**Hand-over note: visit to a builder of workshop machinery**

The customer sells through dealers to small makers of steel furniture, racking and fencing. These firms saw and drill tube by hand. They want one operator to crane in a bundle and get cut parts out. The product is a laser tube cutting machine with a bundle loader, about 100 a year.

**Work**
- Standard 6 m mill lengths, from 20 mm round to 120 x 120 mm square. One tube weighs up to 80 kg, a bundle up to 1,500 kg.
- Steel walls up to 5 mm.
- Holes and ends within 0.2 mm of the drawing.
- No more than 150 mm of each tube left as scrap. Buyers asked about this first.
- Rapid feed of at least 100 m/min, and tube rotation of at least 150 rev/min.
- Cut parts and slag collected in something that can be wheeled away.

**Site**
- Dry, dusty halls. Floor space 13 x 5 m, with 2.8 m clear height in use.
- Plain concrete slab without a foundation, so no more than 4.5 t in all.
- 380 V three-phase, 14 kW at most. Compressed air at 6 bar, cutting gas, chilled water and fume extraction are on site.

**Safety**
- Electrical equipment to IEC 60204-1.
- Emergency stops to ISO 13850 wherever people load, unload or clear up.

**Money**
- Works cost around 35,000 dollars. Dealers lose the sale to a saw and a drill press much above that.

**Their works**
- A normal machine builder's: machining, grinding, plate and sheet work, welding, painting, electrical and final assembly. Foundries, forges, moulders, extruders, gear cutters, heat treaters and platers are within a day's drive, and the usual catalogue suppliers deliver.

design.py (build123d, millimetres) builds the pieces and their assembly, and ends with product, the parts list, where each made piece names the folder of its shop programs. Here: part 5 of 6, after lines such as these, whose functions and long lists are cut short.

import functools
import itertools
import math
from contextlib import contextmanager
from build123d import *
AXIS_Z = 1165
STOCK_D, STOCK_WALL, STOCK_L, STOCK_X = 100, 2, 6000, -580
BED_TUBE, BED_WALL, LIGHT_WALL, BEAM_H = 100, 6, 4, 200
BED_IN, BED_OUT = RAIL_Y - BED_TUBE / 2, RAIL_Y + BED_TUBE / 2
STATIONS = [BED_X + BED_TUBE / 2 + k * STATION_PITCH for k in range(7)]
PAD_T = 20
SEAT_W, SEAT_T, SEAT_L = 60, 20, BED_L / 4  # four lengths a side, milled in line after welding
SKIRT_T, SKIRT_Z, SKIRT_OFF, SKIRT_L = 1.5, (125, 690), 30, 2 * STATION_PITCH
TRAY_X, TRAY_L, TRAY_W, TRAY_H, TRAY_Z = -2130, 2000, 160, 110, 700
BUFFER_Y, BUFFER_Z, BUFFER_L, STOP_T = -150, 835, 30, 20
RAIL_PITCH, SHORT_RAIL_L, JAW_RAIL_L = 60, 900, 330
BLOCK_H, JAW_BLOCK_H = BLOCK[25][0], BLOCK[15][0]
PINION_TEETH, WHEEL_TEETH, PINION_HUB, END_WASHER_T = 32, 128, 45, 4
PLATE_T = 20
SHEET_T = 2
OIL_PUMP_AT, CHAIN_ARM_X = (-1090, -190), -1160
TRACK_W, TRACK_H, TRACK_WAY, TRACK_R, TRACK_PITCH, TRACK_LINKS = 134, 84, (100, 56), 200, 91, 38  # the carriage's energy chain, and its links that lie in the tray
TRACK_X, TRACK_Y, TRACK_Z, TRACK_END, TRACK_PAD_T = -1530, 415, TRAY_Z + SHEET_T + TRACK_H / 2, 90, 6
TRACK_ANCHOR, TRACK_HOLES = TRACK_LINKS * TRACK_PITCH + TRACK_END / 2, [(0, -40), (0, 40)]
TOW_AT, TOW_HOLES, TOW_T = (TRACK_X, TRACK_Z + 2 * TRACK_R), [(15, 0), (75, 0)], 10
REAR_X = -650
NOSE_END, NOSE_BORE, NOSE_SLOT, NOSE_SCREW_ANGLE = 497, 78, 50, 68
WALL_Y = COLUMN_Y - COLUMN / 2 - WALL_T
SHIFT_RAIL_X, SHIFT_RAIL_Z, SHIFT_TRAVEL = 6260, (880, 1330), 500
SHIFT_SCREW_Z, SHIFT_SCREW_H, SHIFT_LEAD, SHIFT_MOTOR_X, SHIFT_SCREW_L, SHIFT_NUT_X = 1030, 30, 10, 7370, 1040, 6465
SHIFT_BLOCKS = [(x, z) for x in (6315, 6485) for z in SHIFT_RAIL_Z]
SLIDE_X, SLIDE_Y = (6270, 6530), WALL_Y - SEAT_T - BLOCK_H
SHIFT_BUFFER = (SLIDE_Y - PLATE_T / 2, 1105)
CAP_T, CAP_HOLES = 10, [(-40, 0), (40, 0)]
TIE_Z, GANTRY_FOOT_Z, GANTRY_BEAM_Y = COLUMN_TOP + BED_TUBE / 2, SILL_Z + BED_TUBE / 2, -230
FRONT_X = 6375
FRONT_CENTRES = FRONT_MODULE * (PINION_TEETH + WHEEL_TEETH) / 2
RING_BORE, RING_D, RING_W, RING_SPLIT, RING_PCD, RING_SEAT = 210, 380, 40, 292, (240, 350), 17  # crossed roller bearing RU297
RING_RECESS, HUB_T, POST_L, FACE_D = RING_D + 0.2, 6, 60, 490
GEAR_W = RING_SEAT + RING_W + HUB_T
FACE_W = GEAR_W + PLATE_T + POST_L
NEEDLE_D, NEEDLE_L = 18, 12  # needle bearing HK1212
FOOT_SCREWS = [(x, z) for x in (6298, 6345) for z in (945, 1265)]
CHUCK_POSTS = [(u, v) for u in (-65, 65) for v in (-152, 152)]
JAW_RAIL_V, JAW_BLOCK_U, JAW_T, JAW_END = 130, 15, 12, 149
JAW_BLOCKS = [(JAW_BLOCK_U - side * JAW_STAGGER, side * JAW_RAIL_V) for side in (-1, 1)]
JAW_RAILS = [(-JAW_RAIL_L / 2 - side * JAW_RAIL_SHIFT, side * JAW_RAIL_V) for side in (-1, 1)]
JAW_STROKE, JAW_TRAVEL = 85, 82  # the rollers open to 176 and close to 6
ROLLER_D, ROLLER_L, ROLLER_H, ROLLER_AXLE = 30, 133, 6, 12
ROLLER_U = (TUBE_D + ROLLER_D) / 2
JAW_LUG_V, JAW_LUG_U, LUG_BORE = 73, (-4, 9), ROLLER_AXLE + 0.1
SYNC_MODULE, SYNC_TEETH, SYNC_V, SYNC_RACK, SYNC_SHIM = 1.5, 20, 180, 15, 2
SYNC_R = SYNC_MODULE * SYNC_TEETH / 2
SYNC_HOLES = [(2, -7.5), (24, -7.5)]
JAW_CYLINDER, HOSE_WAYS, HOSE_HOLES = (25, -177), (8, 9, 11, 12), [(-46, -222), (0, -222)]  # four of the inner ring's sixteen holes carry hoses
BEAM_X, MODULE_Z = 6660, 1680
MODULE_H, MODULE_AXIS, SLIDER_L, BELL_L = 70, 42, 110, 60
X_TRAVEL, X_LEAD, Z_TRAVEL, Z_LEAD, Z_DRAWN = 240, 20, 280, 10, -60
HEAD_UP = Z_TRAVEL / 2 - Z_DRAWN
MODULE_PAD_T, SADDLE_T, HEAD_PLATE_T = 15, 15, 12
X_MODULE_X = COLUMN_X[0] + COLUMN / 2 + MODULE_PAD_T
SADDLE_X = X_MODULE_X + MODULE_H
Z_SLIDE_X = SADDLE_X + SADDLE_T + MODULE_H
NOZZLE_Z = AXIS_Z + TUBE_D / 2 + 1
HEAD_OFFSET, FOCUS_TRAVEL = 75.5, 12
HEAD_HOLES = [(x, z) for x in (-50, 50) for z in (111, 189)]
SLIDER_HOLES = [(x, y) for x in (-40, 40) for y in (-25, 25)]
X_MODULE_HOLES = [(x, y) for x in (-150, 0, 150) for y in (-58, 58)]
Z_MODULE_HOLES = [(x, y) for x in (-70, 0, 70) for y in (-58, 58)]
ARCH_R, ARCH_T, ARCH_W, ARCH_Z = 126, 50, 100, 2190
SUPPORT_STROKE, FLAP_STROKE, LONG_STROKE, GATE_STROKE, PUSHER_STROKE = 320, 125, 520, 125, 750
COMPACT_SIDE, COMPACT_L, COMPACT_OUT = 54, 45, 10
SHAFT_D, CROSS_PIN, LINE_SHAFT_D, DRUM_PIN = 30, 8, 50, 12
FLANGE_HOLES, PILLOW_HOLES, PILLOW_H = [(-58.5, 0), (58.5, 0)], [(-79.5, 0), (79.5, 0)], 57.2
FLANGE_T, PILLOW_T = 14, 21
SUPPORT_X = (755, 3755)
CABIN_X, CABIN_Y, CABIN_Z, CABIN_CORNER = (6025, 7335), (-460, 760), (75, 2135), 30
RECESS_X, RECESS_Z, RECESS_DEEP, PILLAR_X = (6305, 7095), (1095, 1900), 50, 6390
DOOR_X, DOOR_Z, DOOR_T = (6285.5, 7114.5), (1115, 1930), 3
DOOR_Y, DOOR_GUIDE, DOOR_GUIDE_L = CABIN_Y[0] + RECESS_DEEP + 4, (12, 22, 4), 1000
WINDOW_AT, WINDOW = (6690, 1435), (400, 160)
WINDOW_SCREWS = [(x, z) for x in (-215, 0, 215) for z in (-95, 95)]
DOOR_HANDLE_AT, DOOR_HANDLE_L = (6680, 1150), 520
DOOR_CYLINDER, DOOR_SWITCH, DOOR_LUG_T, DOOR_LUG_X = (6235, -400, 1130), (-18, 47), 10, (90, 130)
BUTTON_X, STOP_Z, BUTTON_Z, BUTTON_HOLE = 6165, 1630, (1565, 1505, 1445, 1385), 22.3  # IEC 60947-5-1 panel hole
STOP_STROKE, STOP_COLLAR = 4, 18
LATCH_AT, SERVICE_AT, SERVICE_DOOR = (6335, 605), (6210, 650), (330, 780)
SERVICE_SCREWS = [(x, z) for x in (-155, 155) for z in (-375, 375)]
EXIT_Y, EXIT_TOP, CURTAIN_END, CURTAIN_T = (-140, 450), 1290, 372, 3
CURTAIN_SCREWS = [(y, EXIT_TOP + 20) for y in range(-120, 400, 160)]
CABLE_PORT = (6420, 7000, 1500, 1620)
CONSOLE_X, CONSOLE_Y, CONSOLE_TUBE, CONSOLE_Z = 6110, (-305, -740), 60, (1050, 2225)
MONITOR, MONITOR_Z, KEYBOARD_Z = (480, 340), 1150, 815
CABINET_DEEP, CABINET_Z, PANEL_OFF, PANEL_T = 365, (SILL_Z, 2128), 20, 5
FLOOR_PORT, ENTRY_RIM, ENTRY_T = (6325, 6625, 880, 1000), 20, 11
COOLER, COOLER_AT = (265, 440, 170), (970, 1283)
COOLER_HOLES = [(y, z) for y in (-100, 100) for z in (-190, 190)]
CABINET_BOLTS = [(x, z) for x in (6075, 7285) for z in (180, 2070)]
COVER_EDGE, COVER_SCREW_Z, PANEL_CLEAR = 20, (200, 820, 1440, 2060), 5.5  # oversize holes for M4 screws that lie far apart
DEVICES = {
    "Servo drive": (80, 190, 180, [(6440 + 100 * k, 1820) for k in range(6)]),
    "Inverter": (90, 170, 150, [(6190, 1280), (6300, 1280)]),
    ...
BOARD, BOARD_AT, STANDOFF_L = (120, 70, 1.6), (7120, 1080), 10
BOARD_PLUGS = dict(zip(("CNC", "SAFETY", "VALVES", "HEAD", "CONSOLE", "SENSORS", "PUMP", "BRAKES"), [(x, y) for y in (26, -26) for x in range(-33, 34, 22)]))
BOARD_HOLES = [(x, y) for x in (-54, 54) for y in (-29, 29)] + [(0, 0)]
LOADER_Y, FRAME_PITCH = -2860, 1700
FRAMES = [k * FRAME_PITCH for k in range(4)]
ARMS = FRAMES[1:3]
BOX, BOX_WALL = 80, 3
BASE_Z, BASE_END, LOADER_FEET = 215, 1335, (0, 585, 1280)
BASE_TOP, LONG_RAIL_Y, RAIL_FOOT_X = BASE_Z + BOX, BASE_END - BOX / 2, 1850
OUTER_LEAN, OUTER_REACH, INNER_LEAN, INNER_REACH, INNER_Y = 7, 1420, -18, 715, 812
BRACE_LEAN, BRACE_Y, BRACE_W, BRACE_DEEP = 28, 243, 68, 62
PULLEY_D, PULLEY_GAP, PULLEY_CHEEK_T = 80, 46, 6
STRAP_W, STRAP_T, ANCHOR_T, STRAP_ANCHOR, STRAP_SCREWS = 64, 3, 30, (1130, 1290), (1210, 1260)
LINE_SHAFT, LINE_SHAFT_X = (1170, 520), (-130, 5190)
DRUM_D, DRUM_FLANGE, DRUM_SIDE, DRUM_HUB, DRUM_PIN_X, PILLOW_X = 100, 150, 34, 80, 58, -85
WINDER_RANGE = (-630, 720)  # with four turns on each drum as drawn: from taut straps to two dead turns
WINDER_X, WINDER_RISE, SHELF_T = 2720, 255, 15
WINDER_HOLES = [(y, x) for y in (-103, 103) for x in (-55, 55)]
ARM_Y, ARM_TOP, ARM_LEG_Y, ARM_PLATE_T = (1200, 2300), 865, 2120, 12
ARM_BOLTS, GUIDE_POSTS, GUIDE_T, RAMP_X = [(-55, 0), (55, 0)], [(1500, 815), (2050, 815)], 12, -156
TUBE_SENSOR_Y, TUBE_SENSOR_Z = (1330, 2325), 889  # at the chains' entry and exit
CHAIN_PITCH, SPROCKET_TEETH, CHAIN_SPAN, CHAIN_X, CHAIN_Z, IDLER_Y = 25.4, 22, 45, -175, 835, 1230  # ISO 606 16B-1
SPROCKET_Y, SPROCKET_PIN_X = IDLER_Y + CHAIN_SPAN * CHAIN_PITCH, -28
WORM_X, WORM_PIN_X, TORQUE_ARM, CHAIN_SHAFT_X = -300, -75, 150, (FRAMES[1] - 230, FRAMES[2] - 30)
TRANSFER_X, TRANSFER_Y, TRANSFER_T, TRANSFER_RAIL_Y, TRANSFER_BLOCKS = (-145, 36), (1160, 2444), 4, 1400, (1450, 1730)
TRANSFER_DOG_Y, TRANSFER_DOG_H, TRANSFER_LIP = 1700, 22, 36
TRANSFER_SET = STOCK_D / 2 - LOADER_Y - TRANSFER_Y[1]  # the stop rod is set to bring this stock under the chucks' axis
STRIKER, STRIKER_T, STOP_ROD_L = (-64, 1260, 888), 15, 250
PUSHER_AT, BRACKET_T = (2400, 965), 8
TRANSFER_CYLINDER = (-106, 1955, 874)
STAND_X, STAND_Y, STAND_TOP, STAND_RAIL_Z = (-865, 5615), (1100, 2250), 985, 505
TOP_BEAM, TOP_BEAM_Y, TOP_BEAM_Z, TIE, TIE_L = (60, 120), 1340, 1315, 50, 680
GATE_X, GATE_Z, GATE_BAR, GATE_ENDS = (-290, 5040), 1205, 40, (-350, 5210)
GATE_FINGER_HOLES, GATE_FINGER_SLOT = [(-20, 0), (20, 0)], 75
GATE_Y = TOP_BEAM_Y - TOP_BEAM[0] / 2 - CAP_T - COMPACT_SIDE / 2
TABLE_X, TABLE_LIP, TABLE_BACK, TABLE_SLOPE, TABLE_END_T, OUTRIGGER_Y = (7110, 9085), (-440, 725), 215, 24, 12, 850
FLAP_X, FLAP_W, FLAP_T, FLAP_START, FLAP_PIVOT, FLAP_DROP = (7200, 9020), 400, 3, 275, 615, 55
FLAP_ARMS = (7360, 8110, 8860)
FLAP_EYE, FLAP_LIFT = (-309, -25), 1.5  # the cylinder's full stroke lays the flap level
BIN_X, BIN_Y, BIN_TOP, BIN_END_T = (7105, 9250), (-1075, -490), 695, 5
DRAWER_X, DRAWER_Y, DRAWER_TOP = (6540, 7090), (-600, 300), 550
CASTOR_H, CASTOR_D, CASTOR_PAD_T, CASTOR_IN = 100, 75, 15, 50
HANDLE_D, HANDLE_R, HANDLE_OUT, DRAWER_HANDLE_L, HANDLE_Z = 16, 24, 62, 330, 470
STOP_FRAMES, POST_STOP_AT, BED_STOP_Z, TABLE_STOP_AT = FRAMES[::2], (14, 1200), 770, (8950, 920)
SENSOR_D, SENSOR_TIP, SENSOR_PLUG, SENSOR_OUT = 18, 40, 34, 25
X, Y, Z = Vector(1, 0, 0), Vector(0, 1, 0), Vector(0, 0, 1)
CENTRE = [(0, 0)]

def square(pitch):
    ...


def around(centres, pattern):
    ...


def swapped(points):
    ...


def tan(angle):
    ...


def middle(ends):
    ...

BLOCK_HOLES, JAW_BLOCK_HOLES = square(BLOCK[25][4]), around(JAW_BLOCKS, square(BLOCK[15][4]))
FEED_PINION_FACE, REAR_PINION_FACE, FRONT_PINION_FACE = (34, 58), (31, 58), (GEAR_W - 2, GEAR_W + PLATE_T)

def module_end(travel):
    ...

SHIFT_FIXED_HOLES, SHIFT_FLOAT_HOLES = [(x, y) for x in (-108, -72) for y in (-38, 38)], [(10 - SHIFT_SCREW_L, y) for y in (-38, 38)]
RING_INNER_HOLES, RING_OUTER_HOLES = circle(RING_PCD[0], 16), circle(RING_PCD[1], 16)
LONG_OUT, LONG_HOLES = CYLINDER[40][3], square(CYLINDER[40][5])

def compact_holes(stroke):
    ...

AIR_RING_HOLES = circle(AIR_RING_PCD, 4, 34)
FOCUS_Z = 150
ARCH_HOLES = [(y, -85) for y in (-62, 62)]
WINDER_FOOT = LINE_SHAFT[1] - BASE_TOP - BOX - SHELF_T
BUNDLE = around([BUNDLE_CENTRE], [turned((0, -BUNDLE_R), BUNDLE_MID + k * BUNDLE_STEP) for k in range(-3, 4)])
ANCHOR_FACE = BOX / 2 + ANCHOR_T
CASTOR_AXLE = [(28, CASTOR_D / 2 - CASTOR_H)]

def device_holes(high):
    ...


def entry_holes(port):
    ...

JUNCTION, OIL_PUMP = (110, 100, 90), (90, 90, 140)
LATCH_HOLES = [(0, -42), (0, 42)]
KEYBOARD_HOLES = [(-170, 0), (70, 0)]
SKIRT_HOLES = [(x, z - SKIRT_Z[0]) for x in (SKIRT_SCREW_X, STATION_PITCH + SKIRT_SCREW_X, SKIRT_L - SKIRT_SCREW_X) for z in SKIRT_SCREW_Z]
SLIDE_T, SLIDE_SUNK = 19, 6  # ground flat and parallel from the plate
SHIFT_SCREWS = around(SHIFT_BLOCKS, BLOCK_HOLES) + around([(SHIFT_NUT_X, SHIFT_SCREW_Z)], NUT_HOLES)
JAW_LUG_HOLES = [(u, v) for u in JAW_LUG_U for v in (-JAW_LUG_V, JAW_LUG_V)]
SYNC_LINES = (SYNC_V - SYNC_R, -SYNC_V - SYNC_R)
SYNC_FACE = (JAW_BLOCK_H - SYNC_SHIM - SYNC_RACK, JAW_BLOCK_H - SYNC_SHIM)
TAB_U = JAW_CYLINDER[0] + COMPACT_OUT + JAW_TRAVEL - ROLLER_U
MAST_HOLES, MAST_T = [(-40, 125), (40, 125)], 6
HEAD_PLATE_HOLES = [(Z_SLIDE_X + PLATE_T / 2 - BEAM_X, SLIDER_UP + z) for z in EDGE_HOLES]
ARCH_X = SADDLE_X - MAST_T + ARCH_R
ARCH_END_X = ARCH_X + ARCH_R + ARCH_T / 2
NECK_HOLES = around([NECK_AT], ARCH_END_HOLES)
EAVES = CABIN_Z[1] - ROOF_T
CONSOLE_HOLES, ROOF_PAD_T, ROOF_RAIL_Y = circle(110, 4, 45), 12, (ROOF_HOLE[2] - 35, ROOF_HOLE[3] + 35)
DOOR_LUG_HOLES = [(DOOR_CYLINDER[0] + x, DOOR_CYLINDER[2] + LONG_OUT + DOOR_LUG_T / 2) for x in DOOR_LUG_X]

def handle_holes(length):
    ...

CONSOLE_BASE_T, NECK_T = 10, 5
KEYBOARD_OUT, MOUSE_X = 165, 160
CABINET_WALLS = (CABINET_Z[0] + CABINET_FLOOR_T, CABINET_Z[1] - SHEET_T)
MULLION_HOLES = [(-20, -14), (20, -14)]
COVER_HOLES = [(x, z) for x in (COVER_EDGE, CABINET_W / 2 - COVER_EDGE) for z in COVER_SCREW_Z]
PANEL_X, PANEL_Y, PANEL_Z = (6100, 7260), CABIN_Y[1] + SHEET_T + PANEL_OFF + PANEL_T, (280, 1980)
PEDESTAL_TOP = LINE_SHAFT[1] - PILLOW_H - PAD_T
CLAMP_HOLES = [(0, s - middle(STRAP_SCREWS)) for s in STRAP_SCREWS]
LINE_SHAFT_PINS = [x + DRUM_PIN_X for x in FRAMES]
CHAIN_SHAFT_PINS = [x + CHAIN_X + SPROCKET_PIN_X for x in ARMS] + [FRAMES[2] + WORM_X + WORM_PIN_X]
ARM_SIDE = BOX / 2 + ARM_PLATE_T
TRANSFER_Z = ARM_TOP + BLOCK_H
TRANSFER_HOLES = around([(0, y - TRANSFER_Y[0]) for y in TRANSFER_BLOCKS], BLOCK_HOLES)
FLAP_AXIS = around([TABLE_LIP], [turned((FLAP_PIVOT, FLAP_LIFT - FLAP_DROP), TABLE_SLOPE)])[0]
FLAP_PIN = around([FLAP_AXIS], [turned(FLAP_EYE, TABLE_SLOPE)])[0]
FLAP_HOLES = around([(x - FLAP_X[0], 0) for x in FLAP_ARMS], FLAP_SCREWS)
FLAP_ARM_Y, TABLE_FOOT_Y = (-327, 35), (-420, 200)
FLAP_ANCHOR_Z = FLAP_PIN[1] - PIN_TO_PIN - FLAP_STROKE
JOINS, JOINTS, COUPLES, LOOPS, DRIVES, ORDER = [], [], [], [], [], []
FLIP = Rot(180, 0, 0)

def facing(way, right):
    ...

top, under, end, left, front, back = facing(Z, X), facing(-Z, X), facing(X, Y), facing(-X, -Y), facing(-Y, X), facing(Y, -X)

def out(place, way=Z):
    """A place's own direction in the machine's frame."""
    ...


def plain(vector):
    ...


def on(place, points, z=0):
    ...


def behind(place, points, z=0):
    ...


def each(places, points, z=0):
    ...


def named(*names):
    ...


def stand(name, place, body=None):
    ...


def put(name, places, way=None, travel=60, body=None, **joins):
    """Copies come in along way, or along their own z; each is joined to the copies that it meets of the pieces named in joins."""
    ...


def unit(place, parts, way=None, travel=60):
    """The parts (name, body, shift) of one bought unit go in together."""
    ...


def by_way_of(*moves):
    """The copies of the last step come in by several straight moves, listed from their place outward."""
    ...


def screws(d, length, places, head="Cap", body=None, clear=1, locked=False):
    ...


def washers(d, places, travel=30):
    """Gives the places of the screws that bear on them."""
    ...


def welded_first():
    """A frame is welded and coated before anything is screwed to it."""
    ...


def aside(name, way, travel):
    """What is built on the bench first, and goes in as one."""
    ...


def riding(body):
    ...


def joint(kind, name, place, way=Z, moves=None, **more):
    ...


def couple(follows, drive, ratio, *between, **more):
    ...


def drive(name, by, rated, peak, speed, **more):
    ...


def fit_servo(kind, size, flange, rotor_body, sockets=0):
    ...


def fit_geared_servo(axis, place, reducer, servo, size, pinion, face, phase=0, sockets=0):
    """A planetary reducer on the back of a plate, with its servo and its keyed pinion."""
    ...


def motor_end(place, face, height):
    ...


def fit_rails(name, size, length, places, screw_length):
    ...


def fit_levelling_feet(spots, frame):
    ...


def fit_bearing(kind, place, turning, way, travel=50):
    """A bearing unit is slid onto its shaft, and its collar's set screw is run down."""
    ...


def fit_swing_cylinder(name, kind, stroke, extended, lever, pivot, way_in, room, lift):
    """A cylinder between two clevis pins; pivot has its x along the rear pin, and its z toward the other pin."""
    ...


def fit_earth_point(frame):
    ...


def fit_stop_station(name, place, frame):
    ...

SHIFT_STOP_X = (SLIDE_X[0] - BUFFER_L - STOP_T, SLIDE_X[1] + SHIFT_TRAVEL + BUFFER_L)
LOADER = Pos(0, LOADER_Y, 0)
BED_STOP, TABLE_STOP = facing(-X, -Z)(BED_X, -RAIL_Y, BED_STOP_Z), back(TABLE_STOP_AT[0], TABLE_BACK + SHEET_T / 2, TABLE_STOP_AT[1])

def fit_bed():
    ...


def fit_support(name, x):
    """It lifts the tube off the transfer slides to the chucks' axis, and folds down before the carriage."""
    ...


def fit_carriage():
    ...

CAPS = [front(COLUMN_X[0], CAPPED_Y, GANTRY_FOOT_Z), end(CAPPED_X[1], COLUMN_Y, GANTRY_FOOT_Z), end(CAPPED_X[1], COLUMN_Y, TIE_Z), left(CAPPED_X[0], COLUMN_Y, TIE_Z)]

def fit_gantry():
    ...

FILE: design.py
def fit_jaw_pair(pair, face):
    """Two roller jaws on one side of the face plate: a cylinder pulls one, and two racks on a pinion keep the other one opposite."""
    name = f"front jaws {pair}"
    driven = joint("slide", name, face, -X, f"driven jaw {pair}", range=[JAW_TRAVEL - JAW_STROKE, JAW_TRAVEL])
    following, centring = joint("slide", f"following jaw {pair}", face, X), joint("hinge", f"centring pinion {pair}", face * Pos(0, SYNC_V))
    fit_rails("Chuck rail", 15, JAW_RAIL_L, on(face, JAW_RAILS), 20)
    pinion, = put("Centring pinion", face * Pos(0, SYNC_V), body=centring)
    put("Shoulder screw", face * Pos(0, SYNC_V))
    cylinder = unit(face * Pos(*JAW_CYLINDER), [("Clamp cylinder barrel", None), ("Clamp cylinder rod", driven, JAW_TRAVEL, 0, 0)])
    screws(6, 55, on(face, around([JAW_CYLINDER], compact_holes(JAW_STROKE)), COMPACT_SIDE - 13), locked=True)
    racks = []
    for body, piece, turn, line in zip((driven, following), ("Driven jaw", "Following jaw"), (0, 180), SYNC_LINES):
        jaw = face * Rot(0, 0, turn) * Pos(ROLLER_U, 0)
        across, tab = jaw * front(0, 0, ROLLER_H), jaw * end(TAB_U, JAW_CYLINDER[1], COMPACT_SIDE / 2)
        with riding(body):
            roller = joint("hinge", f"{body} roller", across)
            put("Chuck rail block", on(jaw, JAW_BLOCKS), out(jaw, X), 90)
            with aside(body, out(face), 70):
                put(piece, on(jaw, CENTRE, JAW_BLOCK_H))
                if body == driven:
                    put("Rod tab", tab, out(jaw, -Y), weld=piece)
                with aside(roller, out(face, -Z), 20):
                    with riding(roller):
                        shell, = put("Jaw roller", across)
                        cups = put("Needle bearing", [side * Pos(0, 0, ROLLER_L / 2 - NEEDLE_L) for side in (across, across * FLIP)])
                    JOINS.extend([cup, shell, "press"] for cup in cups)
                    put("Roller axle", across, travel=160)
                    for side in (-1, 1):
                        put("Roller lug", across * Pos(0, 0, side * JAW_LUG_V), side * out(across))
                    put("Set screw", [across * end(ROLLER_AXLE / 2 + 6, 0, side * JAW_LUG_V) for side in (-1, 1)], travel=12)
                screws(5, 20, on(jaw, JAW_LUG_HOLES, JAW_BLOCK_H + JAW_T), locked=True)
                put("Rack shim", jaw * Pos(0, line, SYNC_FACE[1]), out(face, -Z))
                racks += put("Centring rack", jaw * Pos(0, line, SYNC_FACE[0]), out(face, -Z))
                screws(5, 25, on(jaw * Pos(0, line), SYNC_HOLES, JAW_BLOCK_H + JAW_T), locked=True)
            screws(4, 16, on(jaw, JAW_BLOCK_HOLES, JAW_BLOCK_H + JAW_T), locked=True)
            if body == driven:
                screws(8, 25, on(tab, CENTRE, JAW_T), locked=True)
    couple(centring, name, -math.degrees(1 / SYNC_R), pinion, racks[0])
    couple(following, centring, -math.radians(SYNC_R), racks[1], pinion)
    drive(name, cylinder, 630, 750, 100)


def fit_front_chuck():
    axis, screw_set = end(FRONT_X, 0, AXIS_Z), front(SHIFT_MOTOR_X, WALL_Y, SHIFT_SCREW_Z)
    slide = joint("slide", "chuck shift", axis, moves="chuck slide", range=[0, SHIFT_TRAVEL], after={"head lift": HEAD_UP})
    rotor = joint("hinge", "shift rotor", screw_set * Pos(0, 0, SHIFT_SCREW_H), X)
    fit_rails("Short rail", 25, SHORT_RAIL_L, [front(SHIFT_RAIL_X, WALL_Y - SEAT_T, z) for z in SHIFT_RAIL_Z], 25)
    put("Rubber buffer", [end(SHIFT_STOP_X[0] + STOP_T, *SHIFT_BUFFER), left(SHIFT_STOP_X[1], *SHIFT_BUFFER)])
    spindle, nut, *_ = unit(screw_set, [("Shift spindle", rotor), ("Shift ball nut", slide, SHIFT_NUT_X - SHIFT_MOTOR_X, 0, 0), ("Shift fixed bearing", None), ("Shift floating bearing", None)])
    screws(6, 20, on(screw_set, SHIFT_FIXED_HOLES + SHIFT_FLOAT_HOLES, 10))
    couple(rotor, "chuck shift", -360 / SHIFT_LEAD, spindle, nut, unit=True)
    drive("chuck shift", fit_servo("Slide", 80, motor_end(screw_set, 0, SHIFT_SCREW_H), rotor, 90), 1800, 5400, 300)
    with riding(slide):
        put("Short rail block", [front(x, WALL_Y - SEAT_T, z) for x, z in SHIFT_BLOCKS], X, 900)
        put("Shift slide", front(FRONT_X, SLIDE_Y, AXIS_Z))
        screws(6, 20, on(front(0, SLIDE_Y, 0), SHIFT_SCREWS, SLIDE_T - SLIDE_SUNK))
        with aside("chuck stand", -Y, 30):
            put("Chuck plate", axis)
            put("Chuck foot", front(FRONT_X, SLIDE_Y - PLATE_T, AXIS_Z), Y, weld="Chuck plate")
            put("Chuck gusset", [top(FRONT_X, SLIDE_Y - 2 * PLATE_T, AXIS_Z + z) * Rot(0, 0, 180) for z in (-160, 40)], -X, weld="Chuck plate, Chuck foot")
            put("Chuck guard", on(axis, CENTRE, PLATE_T), weld="Chuck plate")
        screws(12, 35, on(front(0, SLIDE_Y, 0), FOOT_SCREWS, 2 * PLATE_T))
        chuck = joint("hinge", "front chuck", axis, moves="front spindle")
        unit(axis * Pos(0, 0, RING_SEAT), [("Chuck bearing outer ring", None), ("Chuck bearing inner ring", chuck)], travel=160)
        screws(12, 40, on(axis, RING_OUTER_HOLES, RING_SEAT + RING_W - 13))
        unit(axis, [("Air ring stator", None), ("Air ring rotor", chuck)], -X)
        screws(6, 40, behind(axis, AIR_RING_HOLES, -30))
        pinion, motor = fit_geared_servo("front", axis * Pos(-FRONT_CENTRES, 0), "Chuck", "Front", 130, "Front pinion", FRONT_PINION_FACE, 180 / PINION_TEETH, 90)
        with riding(chuck):
            screws(12, 60, behind(axis, RING_INNER_HOLES[2::4], -30), clear=400)
            put("Gear hub", on(axis, CENTRE, GEAR_W - HUB_T), travel=120)
            gear, = put("Ring gear", on(axis, CENTRE, GEAR_W), travel=120)
            screws(12, 45, on(axis, [hole for k, hole in enumerate(RING_INNER_HOLES) if k not in HOSE_WAYS], GEAR_W + PLATE_T), locked=True)
            put("Chuck post", on(axis, CHUCK_POSTS, GEAR_W + PLATE_T), travel=100)
            with aside("face plate", X, 100):
                put("Face plate", on(axis, CENTRE, FACE_W))
                fit_jaw_pair("B", axis * facing(-Z, Y)(0, 0, FACE_W))
            screws(10, 80, on(axis, CHUCK_POSTS, FACE_W + PLATE_T - 11), locked=True)
            fit_jaw_pair("A", axis * Pos(0, 0, FACE_W + PLATE_T))
    couple("front pinion", "front chuck", -WHEEL_TEETH / PINION_TEETH, pinion, gear)
    drive("front chuck", motor, 120, 360, 1200)


def fit_module(name, kind, place, carries, travel, lead, drawn, holes, servo, size):
    slider = joint("slide", name, place, X, carries, range=[-travel / 2 - drawn, travel / 2 - drawn])
    rotor = joint("hinge", f"{name} rotor", place * Pos(0, 0, MODULE_AXIS), X)
    with aside(f"{name} module", out(place), 80):
        _, nut, spindle = unit(place, [(f"{kind} module body", None), (f"{kind} module slider", slider, drawn, 0, 0), (f"{kind} module spindle", rotor)])
        motor = fit_servo(servo, size, motor_end(place, module_end(travel) + BELL_L, MODULE_AXIS), rotor)
    screws(6, 20, on(place, holes, 8))
    couple(rotor, name, -360 / lead, spindle, nut, unit=True)
    return motor

def fit_head():
    saddle, head, arch = end(SADDLE_X, 0, MODULE_Z), top(BEAM_X, 0, NOZZLE_Z), top(ARCH_X, 0, ARCH_Z)
    drive("head cross", fit_module("head cross", "Cross", end(X_MODULE_X, 0, MODULE_Z), "saddle", X_TRAVEL, X_LEAD, 0, X_MODULE_HOLES, "Slide", 80), 900, 2700, 1000)
    with riding("saddle"):
        with aside("saddle and mast", X, 60):
            put("Head saddle", saddle)
            put("Chain mast", on(saddle, CENTRE, -MAST_T), -X)
            screws(6, 16, behind(saddle, MAST_HOLES, -MAST_T))
        screws(6, 20, on(saddle, SLIDER_HOLES, SADDLE_T - 7))
        motor = fit_module("head lift", "Lift", facing(X, Z)(SADDLE_X + SADDLE_T, 0, MODULE_Z), "head", Z_TRAVEL, Z_LEAD, Z_DRAWN, Z_MODULE_HOLES, "Lift", 60)
        drive("head lift", motor, 720, 2160, 500, brake=True)
        unit(arch, [("Head energy chain", None), ("Head energy chain end", "head", ARCH_END_X - ARCH_X, 0, 0)], -X, 30)
        screws(6, 10, on(arch * left(-ARCH_R - 4, 0, 0), ARCH_HOLES), "Button")
    with riding("head"):
        slide, plate = end(Z_SLIDE_X, 0, MODULE_Z + Z_DRAWN), head * front(0, HEAD_OFFSET + HEAD_PLATE_T, 0)
        put("Head slide", slide)
        screws(6, 30, on(slide, swapped(SLIDER_HOLES), PLATE_T))
        put("Head plate", plate, Y)
        screws(6, 25, behind(plate, HEAD_PLATE_HOLES + NECK_HOLES))
        lens = joint("slide", "focus", head, moves="lens", range=[-FOCUS_TRAVEL, FOCUS_TRAVEL])
        drive("focus", unit(head, [("Cutting head body", None), ("Focus lens", lens, 0, 0, FOCUS_Z), ("Ceramic ring", None), ("Nozzle", None)], X, 150)[:2], 40, 80, 100)
        screws(6, 20, on(plate, HEAD_HOLES, HEAD_PLATE_T + 10))


def fit_door(nose):
    door = joint("slide", "door", nose, range=[0, LONG_STROKE])
    drive("door", unit(nose, [("Long cylinder barrel", None), ("Long cylinder rod", door)], -Z, 40), 750, 750, 300)
    put("Door switch", behind(nose, [DOOR_SWITCH]), travel=40)
    screws(6, 20, on(nose, LONG_HOLES, BRACKET_T))
    by_way_of(Z * 50, Y * 150)
    with riding(door):
        pane = back(WINDOW_AT[0], DOOR_Y + DOOR_T / 2, WINDOW_AT[1])
        put("Cabin door", front(*pane.position), Z, 1050)
        put("Door lug", top(*DOOR_CYLINDER) * Pos(0, 0, LONG_OUT), Y, 150)
        screws(5, 10, on(front(0, DOOR_Y - DOOR_T / 2, 0), DOOR_LUG_HOLES), "Button", locked=True)
        screws(8, 20, on(nose, CENTRE, LONG_OUT + DOOR_LUG_T), locked=True)
        put("Laser window", pane, travel=20)
        put("Window frame", on(pane, CENTRE, 5), travel=20)
        screws(3, 10, on(pane, WINDOW_SCREWS, 5 + SHEET_T), "Button")
        handle = front(DOOR_HANDLE_AT[0], DOOR_Y - DOOR_T / 2, DOOR_HANDLE_AT[1])
        put("Door handle", handle)
        screws(8, 16, behind(handle, handle_holes(DOOR_HANDLE_L), -DOOR_T), "Button")


def fit_cabin_fittings():
    face, side = front(0, CABIN_Y[0], 0), end(CABIN_X[1] - SHEET_T, 0, 0)
    stop = face * Pos(BUTTON_X, STOP_Z)
    mushroom = joint("slide", "emergency stop", stop, -Z, range=[0, STOP_STROKE], holds_by=["Emergency stop body-1", "Emergency stop head-1"])
    unit(stop, [("Emergency stop body", None), ("Emergency stop head", mushroom)])
    put("Push button", on(face, [(BUTTON_X, z) for z in BUTTON_Z]))
    put("Button nut", behind(face, [(BUTTON_X, z) for z in (STOP_Z, *BUTTON_Z)], -SHEET_T))
    put("Clinch nut", behind(face, around([SERVICE_AT], SERVICE_SCREWS), -SHEET_T), travel=10, press="Cabin front")
    put("Clinch nut", on(front(0, CABIN_Y[1] - SHEET_T, 0), CABINET_BOLTS), travel=10, press="Cabin back")
    fit_earth_point("Cabin back")
    with aside("service door", -Y, 30):
        put("Service door", face * Pos(*SERVICE_AT))
        put("Cabinet lock", on(face, [LATCH_AT], SHEET_T))
        screws(4, 6, behind(face, around([LATCH_AT], LATCH_HOLES)), "Button")
    screws(4, 6, on(face, around([SERVICE_AT], SERVICE_SCREWS), SHEET_T), "Button")
    put("Exit curtain", side * Pos(0, EXIT_TOP, -CURTAIN_T), -X)
    put("Curtain bar", side * Pos(0, EXIT_TOP, -CURTAIN_T - 5), -X)
    screws(4, 10, on(side, CURTAIN_SCREWS, SHEET_T), "Button")


def fit_cabin():
    corner, inside = top(CABIN_X[0], CABIN_Y[0], 0), CABIN_Y[0] + SHEET_T
    nose = top(*DOOR_CYLINDER) * Rot(0, 0, -90)
    with aside("cabin", Z, 2400):
        put("Cabin front", corner)
        put("Cabin left wall", corner, -X, weld="Cabin front")
        put("Cabin back", top(CABIN_X[0], CABIN_Y[1] - SHEET_T, 0), Y, weld="Cabin front, Cabin left wall")
        put("Pillar side", end(PILLAR_X - SHEET_T, inside, CABIN_Z[0]), Y, weld="Cabin front")
        put("Door jamb", [end(x, inside, RECESS_Z[0]) for x in (RECESS_X[0] - SHEET_T, RECESS_X[1])], Y, weld="Cabin front")
        put("Door head", top(RECESS_X[0], inside, RECESS_Z[1]), Y, weld="Cabin front")
        put("Door guide", [top(x + side * (SHEET_T + DOOR_GUIDE[1]), DOOR_Y, RECESS_Z[0]) * Rot(0, 0, 90 * side) for x, side in zip(RECESS_X, (-1, 1))], Y, weld="Door jamb")
        put("Cylinder bracket", nose, Y, weld="Cabin front")
        put("Cabin roof", top(CABIN_X[0], CABIN_Y[0], EAVES), weld="Cabin front, Cabin left wall, Cabin back")
        put("Roof rail", [end(CABIN_X[0] + SHEET_T, y, EAVES - 15) for y in ROOF_RAIL_Y], -Z, weld="Cabin roof")
        put("Roof pad", top(CONSOLE_X, CONSOLE_Y[0], EAVES), -Z, weld="Cabin roof, Cabin left wall, Cabin front, Roof rail")
        fit_door(nose)
        fit_cabin_fittings()
    screws(8, 12, each(CAPS, CAP_HOLES, CAP_T + SHEET_T), "Button")


def fit_console():
    base, tray = top(CONSOLE_X, CONSOLE_Y[0], CABIN_Z[1]), top(CONSOLE_X, CONSOLE_Y[1] - CONSOLE_TUBE / 2, KEYBOARD_Z)
    screen = tray * front(0, -NECK_T, MONITOR_Z - KEYBOARD_Z)
    with aside("console", Z, 30):
        put("Console base", base)
        put("Console post", on(base, CENTRE, CONSOLE_BASE_T), weld="Console base")
        put("Console arm", front(CONSOLE_X, CONSOLE_Y[0], CONSOLE_Z[1]), Z, 80, weld="Console post")
        put("Console drop", top(CONSOLE_X, CONSOLE_Y[1], CONSOLE_Z[0]), -Z, 80, weld="Console arm")
        put("Keyboard tray", tray, -Y, weld="Console drop")
    screws(8, 25, on(base, CONSOLE_HOLES, CONSOLE_BASE_T))
    JOINS.append([*unit(screen, [("Monitor case", None), ("Monitor screen", None)]), "glue"])
    screws(4, 12, behind(screen, square(100), -NECK_T), "Button")
    put("Keyboard", tray * Pos(0, -KEYBOARD_OUT))
    screws(4, 12, behind(tray * Pos(0, -KEYBOARD_OUT), KEYBOARD_HOLES, -NECK_T), "Button")
    put("Mouse", tray * Pos(MOUSE_X, -KEYBOARD_OUT), rests="Keyboard tray")


def fit_cabinet():
    (x0, x1), y0, y1 = CABIN_X, CABIN_Y[1], CABIN_Y[1] + CABINET_DEEP
    mullion, nuts = top(middle(CABIN_X), y1, 0), lambda *xs: [front(x, y1 - SHEET_T, z) for x in xs for z in COVER_SCREW_Z]
    with aside("cabinet", Y, 60):
        put("Cabinet floor", top(x0, y0, CABINET_Z[0]))
        put("Cabinet shell", top(x0, y0, 0), weld="Cabinet floor")
        put("Panel rail", [end(PANEL_X[0], y0 + SHEET_T + PANEL_OFF / 2, z) for z in (PANEL_Z[0] + 25, PANEL_Z[1] - 25)], Y, 400, weld="Cabinet shell")
        put("Mounting panel", front(PANEL_X[0], PANEL_Y, PANEL_Z[0]), Y, 400, weld="Panel rail")
        put("Cabinet top", top(x0, y0, CABINET_WALLS[1]), weld="Cabinet shell")
        put("Clinch nut", nuts(x0 + COVER_EDGE, x1 - COVER_EDGE), travel=10, press="Cabinet shell")
        fit_levelling_feet([(x, y) for x in (x0 + 80, x1 - 80) for y in (y0 + 80, y1 - 80)], "Cabinet floor")
    screws(4, 6, [back(x, y0 + SHEET_T, z) for x, z in CABINET_BOLTS], "Button")
    for name, (_, high, _, spots) in DEVICES.items():
        places = [back(x, PANEL_Y, z) for x, z in spots]
        put(name, places, travel=100)
        screws(5, 10, each(places, device_holes(high), 3))
    board = back(BOARD_AT[0], PANEL_Y, BOARD_AT[1])
    put("Standoff", on(board, BOARD_HOLES))
    put("Distribution board", on(board, CENTRE, STANDOFF_L))
    screws(3, 6, on(board, BOARD_HOLES, STANDOFF_L + BOARD[2]))
    put("Cabinet cooler", end(x1, *COOLER_AT))
    screws(6, 10, behind(end(x1, *COOLER_AT), COOLER_HOLES, -SHEET_T), "Button")
    wall, floor = front(middle(CABLE_PORT[:2]), PANEL_Y + ENTRY_T, middle(CABLE_PORT[2:])), top(middle(FLOOR_PORT[:2]), middle(FLOOR_PORT[2:]), CABINET_WALLS[0])
    put("Wall entry frame", wall, Y)
    screws(5, 16, behind(front(0, PANEL_Y + ENTRY_T, 0), entry_holes(CABLE_PORT)))
    put("Floor entry frame", floor, Y, 300)
    screws(5, 16, on(Pos(), entry_holes(FLOOR_PORT), CABINET_WALLS[0] + ENTRY_T))
    by_way_of(Z * 20, Y * 300)
    with aside("mullion", Y, 60):
        put("Cabinet mullion", mullion)
        put("Mullion end", on(mullion, CENTRE, CABINET_WALLS[0]) + on(mullion, CENTRE, CABINET_WALLS[1] - BRACKET_T), -Y, weld="Cabinet mullion")
        put("Clinch nut", nuts(middle(CABIN_X) - COVER_EDGE, middle(CABIN_X) + COVER_EDGE), travel=30, press="Cabinet mullion")
    screws(6, 12, behind(mullion, MULLION_HOLES, CABINET_Z[0]), "Button")
    screws(6, 10, on(mullion, MULLION_HOLES, CABINET_Z[1]), "Button")
    for piece, x in (("Switch cover", x0), ("Cabinet cover", middle(CABIN_X))):
        put(piece, front(x, y1 + SKIRT_T, 0), Y)
        screws(4, 6, behind(front(x, y1 + SKIRT_T, 0), COVER_HOLES), "Button")


def fit_skirts():
    places = [front(x, -BED_OUT - SKIRT_OFF, SKIRT_Z[0]) for x in STATIONS[:-1:2]] + [back(x, BED_OUT + SKIRT_OFF, SKIRT_Z[0]) for x in STATIONS[2::2]]
    put("Bed skirt", places)
    screws(4, 6, each(places, SKIRT_HOLES, SKIRT_T), "Button")


def fit_disc_feet(spots, frame):
    """Each spot is x, y and the way that the pad's long side points."""
    feet = [LOADER * top(x, y, 0) * Rot(0, 0, turn) for x, y, turn in spots]
    put("Loader foot pad", each(feet, CENTRE, BASE_Z - PAD_T), -Z, weld=frame)
    put("Foot stud", feet, -Z, 30)
    put("Stud nut", each(feet, CENTRE, BASE_Z - PAD_T - 31), -Z, 200)
    put("Stud nut", each(feet, CENTRE, PAD_T), -Z)
    put("Foot disc", feet, -Z, 30)


def post_at(x, y, lean):
    return LOADER * Pos(x, y, BASE_TOP) * Rot(lean, 0, 0)


def post_stop(x):
    """On the post's side, where the bundle can't strike it."""
    return post_at(x, 0, OUTER_LEAN) * left(-BOX / 2, *POST_STOP_AT)


def fit_magazine():
    put("Frame base", [LOADER * back(x, -BOX / 2, BASE_Z + BOX / 2) for x in FRAMES], Z)
    put("Long rail", LOADER * end(-BOX / 2, LONG_RAIL_Y, BASE_TOP + BOX / 2), Z, weld="Frame base")
    put("Rail stub", LOADER * top(RAIL_FOOT_X, LONG_RAIL_Y, BASE_Z), -Z, weld="Long rail")
    inner_feet = [(RAIL_FOOT_X, LONG_RAIL_Y, 180) if x == FRAMES[1] else (x, LOADER_FEET[2], 180) for x in FRAMES]
    fit_disc_feet([(x, y, 0) for x in FRAMES for y in LOADER_FEET[:2]] + inner_feet, "Frame base, Rail stub")
    outer, inner = [post_at(x, 0, OUTER_LEAN) for x in FRAMES], [post_at(x, INNER_Y, INNER_LEAN) for x in FRAMES]
    put("Outer post", outer, weld="Frame base")
    put("Inner post", inner, weld="Frame base")
    put("Post brace", [post_at(x, BRACE_Y, BRACE_LEAN) for x in FRAMES], X, 90, weld="Frame base, Outer post")
    put("Strap anchor", each(outer, [(0, -(BOX / 2 + ANCHOR_FACE) / 2)], STRAP_ANCHOR[0]), -Y, weld="Outer post")
    put("Anchor rib", [post * left(0, -BOX / 2, STRAP_ANCHOR[0]) for post in outer], X, weld="Outer post")
    put("Bearing pedestal", [LOADER * top(x - BOX, LINE_SHAFT[0], BASE_Z) for x in FRAMES], -X, weld="Frame base")
    put("Pedestal plate", [LOADER * top(x + PILLOW_X, LINE_SHAFT[0], PEDESTAL_TOP) for x in FRAMES], weld="Bearing pedestal")
    put("Gearmotor shelf", LOADER * top(WINDER_X, LINE_SHAFT[0], BASE_TOP + BOX), weld="Long rail")
    put("Arm seat", [LOADER * top(x, LONG_RAIL_Y, BASE_TOP + BOX) for x in ARMS], Y, 100, weld="Long rail")
    fit_earth_point("Long rail")
    for k, x in enumerate(STOP_FRAMES):
        fit_stop_station(f"loader emergency stop {k + 1}", post_stop(x), "Outer post")
    rail_ends = [left(-BOX / 2, LONG_RAIL_Y, BASE_TOP + BOX / 2), end(FRAMES[-1] + BOX / 2, LONG_RAIL_Y, BASE_TOP + BOX / 2)]
    put("Tube plug", [LOADER * front(x, -BOX / 2, BASE_Z + BOX / 2) for x in FRAMES], press="Frame base")
    put("Tube plug", [LOADER * place for place in rail_ends], press="Long rail")
    for posts, reach, piece in ((outer, OUTER_REACH, "Outer post"), (inner, INNER_REACH, "Inner post")):
        heads = [post * end(0, 0, reach) for post in posts]
        put("Pulley cheek", each(heads, CENTRE, BOX / 2), weld=piece)
        put("Pulley cheek", each(heads, CENTRE, -BOX / 2 - PULLEY_CHEEK_T), -X, weld=piece)
        for head in heads:
            pulley = joint("hinge", f"pulley {len(named('Strap pulley')) + 1}", head)
            with aside(pulley, out(head, Y), 100):
                put("Pulley axle", head)
                put("Strap pulley", head, travel=90, body=pulley)
        screws(10, 20, each(heads + [head * FLIP for head in heads], CENTRE, BOX / 2 + PULLEY_CHEEK_T), "Button")
    along = lambda x: LOADER * end(x, *LINE_SHAFT)
    winder = joint("hinge", "strap winder", along(0), moves="line shaft", range=list(WINDER_RANGE))
    with aside("line shaft", Z, 150):
        shaft, = put("Line shaft", along(LINE_SHAFT_X[0]), body=winder)
        motor = unit(along(WINDER_X), [("Strap gearmotor case", None), ("Strap gearmotor output", winder)], X, 2600)
        JOINS.append([motor[1], shaft, "press"])
        for x in sorted([*FRAMES, *(x + PILLOW_X for x in FRAMES)], key=lambda x: abs(x - WINDER_X)):
            way, travel = (X, LINE_SHAFT_X[1] - x + 100) if x > WINDER_X else (-X, x - LINE_SHAFT_X[0] + 100)
            if x in FRAMES:
                put("Strap drum", along(x), way, travel, winder)
            else:
                fit_bearing("Pillow block", along(x), winder, way, travel)
        put("Drum pin", [LOADER * top(x, *LINE_SHAFT) for x in LINE_SHAFT_PINS], -Z, 90, body=winder, press="Line shaft")
    screws(16, 40, washers(16, each([LOADER * top(x + PILLOW_X, *LINE_SHAFT) for x in FRAMES], swapped(PILLOW_HOLES), PILLOW_T - PILLOW_H)))
    screws(12, 30, washers(12, on(LOADER * top(WINDER_X, *LINE_SHAFT), swapped(WINDER_HOLES), 15 - WINDER_FOOT)))
    drive("strap winder", motor, 1300, 2000, 56, brake=True)


def fit_transfer(name, x):
    nose, striker = LOADER * back(x + TRANSFER_CYLINDER[0], *TRANSFER_CYLINDER[1:]), LOADER * back(x + STRIKER[0], *STRIKER[1:])
    slide, deck = joint("slide", name, nose, range=[0, TRANSFER_SET]), LOADER * top(x, TRANSFER_Y[0], TRANSFER_Z)
    fit_rails("Short rail", 25, SHORT_RAIL_L, [LOADER * facing(Z, Y)(x, TRANSFER_RAIL_Y, ARM_TOP)], 20)
    drive(name, unit(nose, [("Long cylinder barrel", None), ("Long cylinder rod", slide)], -Y, 40), 630, 750, 400)
    screws(6, 20, on(nose, LONG_HOLES, BRACKET_T), clear=30)
    with riding(slide):
        for y in TRANSFER_BLOCKS[::-1]:
            put("Short rail block", LOADER * facing(Z, Y)(x, y, ARM_TOP), -Y, y - TRANSFER_RAIL_Y + 50)
        with aside(f"{name} slide", Z, 80):
            put("Transfer slide", deck)
            put("Transfer stop", LOADER * front(x, TRANSFER_Y[1] + 6, TRANSFER_Z), Y, weld="Transfer slide")
            for piece, y in (("Transfer dog", TRANSFER_DOG_Y), ("Transfer wedge", TRANSFER_Y[1])):
                put(piece, LOADER * end(x + middle(TRANSFER_X), y, TRANSFER_Z + TRANSFER_T), Z, weld="Transfer slide")
            put("Transfer lug", on(nose, CENTRE, LONG_OUT), -Z, weld="Transfer slide")
            put("Transfer striker", striker, -Z, weld="Transfer slide")
            tip = on(striker, CENTRE, TRANSFER_CYLINDER[1] - TRANSFER_SET - BUFFER_L - STRIKER[1])
            put("Stop rod", tip, travel=100)
            put("Transfer buffer", tip, travel=20)  # with thread lock
            put("Stop lock nut", behind(striker, CENTRE), travel=90)
        screws(6, 10, on(deck, TRANSFER_HOLES, TRANSFER_T), "Button")
        screws(8, 25, on(nose, CENTRE, LONG_OUT + 12), locked=True)
        by_way_of(Y * 28, Z * -500)


TUBE_SENSORS = [(x + ARM_SIDE + SENSOR_OUT, LOADER_Y + y, TUBE_SENSOR_Z) for x, y in zip(ARMS, TUBE_SENSOR_Y)]


def fit_chain_arms():
    along = lambda x: LOADER * end(x, SPROCKET_Y, CHAIN_Z)
    idlers, bearings, worm = [LOADER * end(x + CHAIN_X, IDLER_Y, CHAIN_Z) for x in ARMS], [LOADER * left(x - ARM_SIDE, SPROCKET_Y, CHAIN_Z) for x in ARMS], along(ARMS[1] + WORM_X)
    for k, (x, idler, sensor_at) in enumerate(zip(ARMS, idlers, TUBE_SENSORS)):
        foot = LOADER * top(x, LONG_RAIL_Y, BASE_TOP + BOX + ARM_PLATE_T)
        with aside(f"chain arm {k + 1}", Y, 40):
            put("Arm foot", foot)
            put("Arm front leg", on(foot, CENTRE, ARM_PLATE_T), weld="Arm foot")
            put("Arm beam", LOADER * back(x, ARM_Y[0], ARM_TOP - BOX / 2), Z, weld="Arm front leg")
            put("Arm rear leg", LOADER * top(x, ARM_LEG_Y, BASE_Z), -Z, weld="Arm beam")
            put("Arm side plate", along(x - ARM_SIDE), -X, weld="Arm beam, Arm rear leg")
            put("Arm side plate", along(x + BOX / 2), weld="Arm beam, Arm rear leg")
            put("Idler stub", idler, -X, weld="Arm side plate")
            put("Entry ramp", on(idler, CENTRE, RAMP_X - CHAIN_X), -X, weld="Idler stub")
            put("Transfer bracket", LOADER * facing(Y, X)(x + TRANSFER_CYLINDER[0], *TRANSFER_CYLINDER[1:]), -X, weld="Arm side plate")
            put("Guide post", [LOADER * left(x - ARM_SIDE, *spot) for spot in GUIDE_POSTS], weld="Arm side plate")
            put("Chain guide", idler, -X, weld="Guide post")
            put("Sensor bracket", top(*sensor_at), X, weld="Arm side plate")
            if x == ARMS[1]:
                put("Torque pin", on(worm, [(-TORQUE_ARM, 0)], 60), -X, 200, weld="Arm side plate")
            fit_disc_feet([(x, ARM_LEG_Y, 180)], "Arm rear leg")
            put("Proximity switch", under(*sensor_at))
        by_way_of(Y * 40, Z * 1500)
        screws(10, 25, washers(10, on(foot, ARM_BOLTS, ARM_PLATE_T), 110), clear=100)
    conveyor = joint("hinge", "chain conveyor", along(0), -Z, "chain shaft")
    with aside("chain shaft", Z, 320):
        put("Chain shaft", along(CHAIN_SHAFT_X[0]), body=conveyor)
        motor = unit(worm, [("Chain gearmotor case", None), ("Chain gearmotor output", conveyor)], X, 380)
        fit_bearing("Flange bearing", bearings[0], conveyor, -X, 200)
        sprockets = [put("Drive sprocket", along(x + CHAIN_X), way, 200, conveyor)[0] for x, way in zip(ARMS, (-X, X))]
        fit_bearing("Flange bearing", bearings[1], conveyor, X, 70)
        put("Spring pin", [LOADER * top(x, SPROCKET_Y, CHAIN_Z) for x in CHAIN_SHAFT_PINS], body=conveyor, press="Chain shaft")
    screws(12, 30, washers(12, each(bearings, FLANGE_HOLES, FLANGE_T)))
    screws(10, 25, behind(worm, [(-TORQUE_ARM, 0)], 52), locked=True)
    for k, (idler, sprocket) in enumerate(zip(idlers, sprockets)):
        body = joint("hinge", f"idler {k + 1}", idler, -Z)
        wheel, = put("Idler sprocket", idler, -X, body=body)
        put("End washer", behind(idler, CENTRE, -10.3))
        screws(10, 20, behind(idler, CENTRE, -10.3 - END_WASHER_T), "Button", locked=True)
        chain = stand("Roller chain", idler)
        ORDER.append({"put": [chain], "in_place": "wound"})
        COUPLES.append({"follows": body, "drive": "chain conveyor", "between": [wheel, sprocket], "belt": chain})
    drive("chain conveyor", motor, 140, 260, 140)
    for k, x in enumerate(ARMS):
        fit_transfer(f"transfer {k + 1}", x)


def fit_gate():
    mounts, bar_z = [LOADER * facing(-Y, -Z)(x, GATE_Y + COMPACT_SIDE / 2, GATE_Z) for x in GATE_X], GATE_Z - COMPACT_OUT - GATE_BAR / 2
    pads = [LOADER * front(x + CHAIN_X, GATE_Y - GATE_BAR / 2, bar_z) for x in ARMS]
    put("Gate mount", mounts, weld="Top beam")
    gate = joint("slide", "layer gate", mounts[0], X, range=[0, GATE_STROKE])
    cylinders = [unit(mount, [("Gate cylinder barrel", None), ("Gate cylinder rod", gate)]) for mount in mounts]
    screws(6, 50, each(mounts, compact_holes(GATE_STROKE), COMPACT_SIDE - 13))
    with riding(gate):
        with aside("gate bar", -Z, 60):
            put("Gate bar", LOADER * end(GATE_ENDS[0], GATE_Y, bar_z))
            put("Gate pad", pads, weld="Gate bar")
            put("Gate finger", each(pads, CENTRE, CAP_T))
            screws(8, 16, washers(8, each(pads, GATE_FINGER_HOLES, CAP_T + 6)), "Button")
        screws(8, 16, [LOADER * under(x, GATE_Y, GATE_Z - COMPACT_OUT - BOX_WALL) for x in GATE_X], "Button", locked=True)
    drive("layer gate", cylinders[0], 1260, 1500, 250)


def fit_pusher():
    """It pushes the tube that lies on the transfer slides along, until its end clears the rear jaws."""
    nose = LOADER * end(STAND_X[0] + BOX / 2, *PUSHER_AT)
    pusher = joint("slide", "aligning pusher", nose, range=[0, PUSHER_STROKE])
    put("Pusher bracket", nose, weld="Stand top")
    drive(pusher, unit(nose, [("Pusher cylinder barrel", None), ("Pusher cylinder rod", pusher)], -X), 630, 750, 400)
    screws(6, 20, on(nose, LONG_HOLES, BRACKET_T))
    with riding(pusher):
        put("Pusher plate", on(nose, CENTRE, LONG_OUT))
        screws(8, 16, on(nose, CENTRE, LONG_OUT + BRACKET_T), "Button", locked=True)


def fit_stands():
    put("Stand top", [LOADER * back(x, STAND_Y[0] - BOX / 2, STAND_TOP - BOX / 2) for x in STAND_X], Z)
    put("Stand leg", [LOADER * top(x, y, BASE_Z) for x in STAND_X for y in STAND_Y], -Z, weld="Stand top")
    put("Stand rail", [LOADER * back(x, STAND_Y[0] + BOX / 2, STAND_RAIL_Z) for x in STAND_X], X, 100, weld="Stand leg")
    put("Stand post", [LOADER * top(x, TOP_BEAM_Y, STAND_TOP) for x in STAND_X], weld="Stand top")
    put("Stand gusset", [LOADER * place(x, TOP_BEAM_Y + side * BOX / 2, STAND_TOP) for x in STAND_X for place, side in ((end, 1), (left, -1))], weld="Stand top, Stand post")
    put("Aligning plate", LOADER * end(STAND_X[0] + BOX / 2, STAND_Y[0] - TIE / 2 - 5, STAND_TOP), weld="Stand top, Stand rail")
    ties = [LOADER * end(STAND_X[0] + BOX / 2, STAND_Y[1], STAND_RAIL_Z), LOADER * left(STAND_X[1] - BOX / 2, STAND_Y[1], STAND_RAIL_Z)]
    put("Stand tie", ties, weld="Stand leg")
    put("Tie plate", each(ties, CENTRE, TIE_L), weld="Stand tie")
    fit_disc_feet([(x, y, turn) for x in STAND_X for y, turn in zip(STAND_Y, (0, 180))], "Stand leg")
    put("Top beam", [LOADER * end(x, TOP_BEAM_Y, TOP_BEAM_Z - TOP_BEAM[1] / 2 - 20) for x in (STAND_X[0] + BOX / 2, middle(STAND_X))], Z, 160, weld="Stand post, Top beam")
    fit_earth_point("Stand leg")
    fit_gate()
    fit_pusher()


def fit_table():
    x0, x1 = TABLE_X[0] + TABLE_END_T, TABLE_X[1] - TABLE_END_T
    beams, slope, anchor = (x0 + BED_TUBE / 2, x1 - BED_TUBE / 2), Pos(0, *FLAP_AXIS) * Rot(TABLE_SLOPE, 0, 0), (FLAP_ARMS[1], FLAP_PIN[0], FLAP_ANCHOR_Z)
    flap = joint("hinge", "unloading flap", slope * end(x0, 0, 0), -Z, "flap", range=[0, TABLE_SLOPE])
    with aside("table", X, 300):
        put("Table spine", end(x0 + BED_TUBE, FLAP_PIN[0], GANTRY_FOOT_Z))
        put("Table foot beam", [back(x, TABLE_FOOT_Y[0], GANTRY_FOOT_Z) for x in beams], Z, 120, weld="Table spine")
        put("Table left end", end(TABLE_X[0], 0, 0), -X, weld="Table foot beam")
        put("Table right end", end(x1, 0, 0), weld="Table foot beam")
        put("Flap anchor", end(*anchor), Z, weld="Table spine")
        fit_earth_point("Table spine")
        put("Table slope", top(x0, 0, 0), Z, 650, weld="Table left end, Table right end")
        fit_stop_station("table emergency stop", TABLE_STOP, "Table slope")
        fit_levelling_feet([(x, y) for x in beams for y in (TABLE_FOOT_Y[0] + 70, TABLE_FOOT_Y[1] - 70)], "Table foot beam")
        bearings = [slope * end(x0, 0, 0), slope * left(x1, 0, 0)]
        with aside("flap frame", Z, 200):
            with riding(flap):
                put("Flap shaft", bearings[0])
                put("Flap arm", [slope * back(x, FLAP_ARM_Y[0], (FLAP_DROP + SHAFT_D / 2) / 2) for x in FLAP_ARMS], out(slope), weld="Flap shaft")
                put("Flap eye", slope * end(FLAP_ARMS[1], *FLAP_EYE) * Rot(0, 0, 180), -Z, weld="Flap arm")
            for bearing in bearings:
                fit_bearing("Flange bearing", bearing, flap, out(bearing, -Z))
        by_way_of(Z * -300, Y * -80, Z * -70, Y * -720)
        screws(12, 30, washers(12, each(bearings, FLANGE_HOLES, FLANGE_T), 150), clear=120)
        drive("unloading flap", fit_swing_cylinder("flap", "Flap", FLAP_STROKE, 0, flap, top(*anchor), (Y * 150,), 60, 800), 490, 560, 40)
        sheet = slope * Pos(FLAP_X[0], 0, FLAP_DROP + FLAP_T)
        put("Unloading flap", sheet, body=flap)
        screws(4, 8, on(sheet, FLAP_HOLES), "Flush", flap)

def fit_cart(name, xs, ys, end_t):
    """A trough on four castors, which is wheeled away."""
    piece = name.capitalize()
    put(f"{piece} trough", end(xs[0], ys[0], 0))
    put(f"{piece} end", end(xs[0] + SHEET_T - end_t, ys[0], 0), -X, weld=f"{piece} trough")
    put(f"{piece} end", end(xs[1] - SHEET_T, ys[0], 0), weld=f"{piece} trough")
    castors = [top(x, y, CASTOR_H) for x in (xs[0] + CASTOR_IN, xs[1] - CASTOR_IN) for y in (ys[0] + CASTOR_IN, ys[1] - CASTOR_IN)]
    put("Castor pad", castors, -Z, weld=f"{piece} trough")
    for castor in castors:
        fork, (trail, drop) = castor * Rot(0, 0, 60), CASTOR_AXLE[0]
        wheel = joint("hinge", f"castor {len(named('Castor wheel')) + 1}", fork * Pos(trail, 0, drop), Y)
        unit(fork, [("Castor fork", None), ("Castor wheel", wheel)], -Z, 20)


def fit_carts():
    with riding(joint("slide", "bin", front(middle(BIN_X), BIN_Y[0], 0), range=[0, 600], loose=True)), aside("bin", -Y, 100):
        fit_cart("bin", BIN_X, BIN_Y, BIN_END_T)
        put("Bin chute", end(BIN_X[0], BIN_Y[0], 0), Z, 380, weld="Bin end")
        put("Bin handle", top(BIN_X[1] - SHEET_T + BIN_END_T, middle(BIN_Y), HANDLE_Z), X, weld="Bin end")
    with riding(joint("slide", "drawer", front(middle(DRAWER_X), DRAWER_Y[0], 0), range=[0, 900], loose=True)), aside("drawer", -Y, 900):
        fit_cart("drawer", DRAWER_X, DRAWER_Y, SHEET_T)
        handle = front(middle(DRAWER_X), DRAWER_Y[0], HANDLE_Z)
        put("Drawer handle", handle)
        screws(8, 16, behind(handle, handle_holes(DRAWER_HANDLE_L), -SHEET_T), "Button")


def fit_straps_and_tubes():
    ORDER.append({"put": [stand("Strap", LOADER * end(x, 0, 0)) for x in FRAMES], "in_place": "wound"})
    clamps = [post_at(x, 0, OUTER_LEAN) * front(0, -ANCHOR_FACE - STRAP_T, middle(STRAP_SCREWS)) for x in FRAMES]
    put("Strap clamp", clamps)
    screws(8, 20, each(clamps, CLAMP_HOLES, 6), locked=True)
    screws(8, 16, each([LOADER * top(x, *LINE_SHAFT) for x in FRAMES], CENTRE, DRUM_D / 2 + STRAP_T), "Button", "line shaft", locked=True)
    by_way_of(Z * 45, X * 250, Z * 900)
    for tube in sorted(BUNDLE, key=lambda centre: centre[1]):
        put("Stock tube", LOADER * end(STOCK_X, *tube), Z, 200)
    put("Work tube", end(REAR_X + NOSE_END + 5, 0, AXIS_Z), X, 120, "rear spindle")


def fit_machine():
    with welded_first():
        fit_bed()
        for k, x in enumerate(SUPPORT_X):
            fit_support(f"support {k + 1}", x)
        fit_gantry()
        fit_stop_station("bed emergency stop", BED_STOP, "Bed beam")
    for fit in (fit_carriage, fit_front_chuck, fit_head, fit_skirts, fit_cabin, fit_console, fit_cabinet, fit_table, fit_carts, fit_magazine, fit_chain_arms, fit_stands, fit_straps_and_tubes):
        with welded_first():
            fit()


# ---------------------------------------------------------------- Cables and hoses

def cable(d, finish, *route, bend=0):
    """A run through corners (x, y, z) or (x, y, z, bend radius); a body's name hands the corners after it to that body."""
    body, points, through = "frame", [], []
    for item in route:
        if isinstance(item, str):
            body = item
        else:
            points.append((body, Vector(*item[:3]), item[3] if len(item) > 3 else bend or 3.5 * d))
    ways = [(b[1] - a[1]).normalized() for a, b in zip(points, points[1:])]
    for (body, corner, radius), a, b in zip(points, ways[:1] + ways, ways + ways[-1:]):
        leg = radius * tan(a.get_angle(b) / 2)
        through += [[body, plain(corner - a * leg), plain(a)], [body, plain(corner + b * leg), plain(b)]][:1 + (leg > 1)]
    loose = [point for point, after in zip(through, through[1:]) if point[0] != after[0] and math.dist(point[1], after[1]) < d]  # a loop with no straight in it swings in its bend
    return {"d": d, "finish": finish, "through": [point for point in through if point not in loose]}


MOTOR_LEAD, SHEATH, AIR, BLACK_HOSE, EARTH = "orange rubber", "black rubber", "blue plastic", "black plastic", "green plastic"
PORT_Z, LANE, FUME_Y = middle(CABLE_PORT[2:]), 9, TRACK_Y - 28
DRIVE_X, INVERTER_X = ([x for x, _ in DEVICES[name][3]] for name in ("Servo drive", "Inverter"))


def from_drive(k, y):
    return (DRIVE_X[k], 900, 1725), (DRIVE_X[k], 900, PORT_Z), (DRIVE_X[k], y, PORT_Z)


def from_valves(k, x, y):
    """Up from the valve terminal, and through the wall at x."""
    return (6404 - 12 * k, 845, 900), (6404 - 12 * k, 845, 1400 + 15 * k), (x, 845, 1400 + 15 * k), (x, 845, 1525), (x, y, 1525)


def from_plug(spot, y):
    return [(BOARD_AT[0] - spot[0], depth, BOARD_AT[1] + spot[1]) for depth in (810, y)]


def from_board(branch, k, y):
    plug = from_plug(BOARD_PLUGS[branch], 865 + 12 * k)
    return *plug, (*plug[1][:2], 1600), (6900 - 20 * k, plug[1][1], 1600), (6900 - 20 * k, y, 1600)


def in_track(y, low):
    """From the tray's floor into the energy chain's fixed end, and round its bow."""
    fixed, bow = TRACK_X + TRACK_ANCHOR, TRACK_X - TRACK_R
    return (fixed + 300, y, low), (fixed + 100, y, TRACK_Z), "carriage", (bow, y, TRACK_Z, TRACK_R - 1), (bow, y, TOW_AT[1], TRACK_R - 1)


def to_carriage(x, lane, z=920):
    """Round the column, along the tray, and through the energy chain."""
    y, low = TRACK_Y + 14 * lane, TRAY_Z + 10
    return (x, 520, low), (x, 620 + 14 * lane, low), (6110 + 14 * lane, 620 + 14 * lane, low), (6110 + 14 * lane, y, low), *in_track(y, low), (-1400, y, TOW_AT[1]), (-1290, y, z), (CHAIN_ARM_X - JUNCTION[0] / 2, y, z)


def in_arch(r, y, low):
    """Up into the head's energy chain, round its bow, and down from its moving end."""
    return "saddle", (ARCH_X - r, y, low), *((ARCH_X + side * r, y, ARCH_Z + r, r - 1) for side in (-1, 1)), "head", (ARCH_X + r, y, 1880)
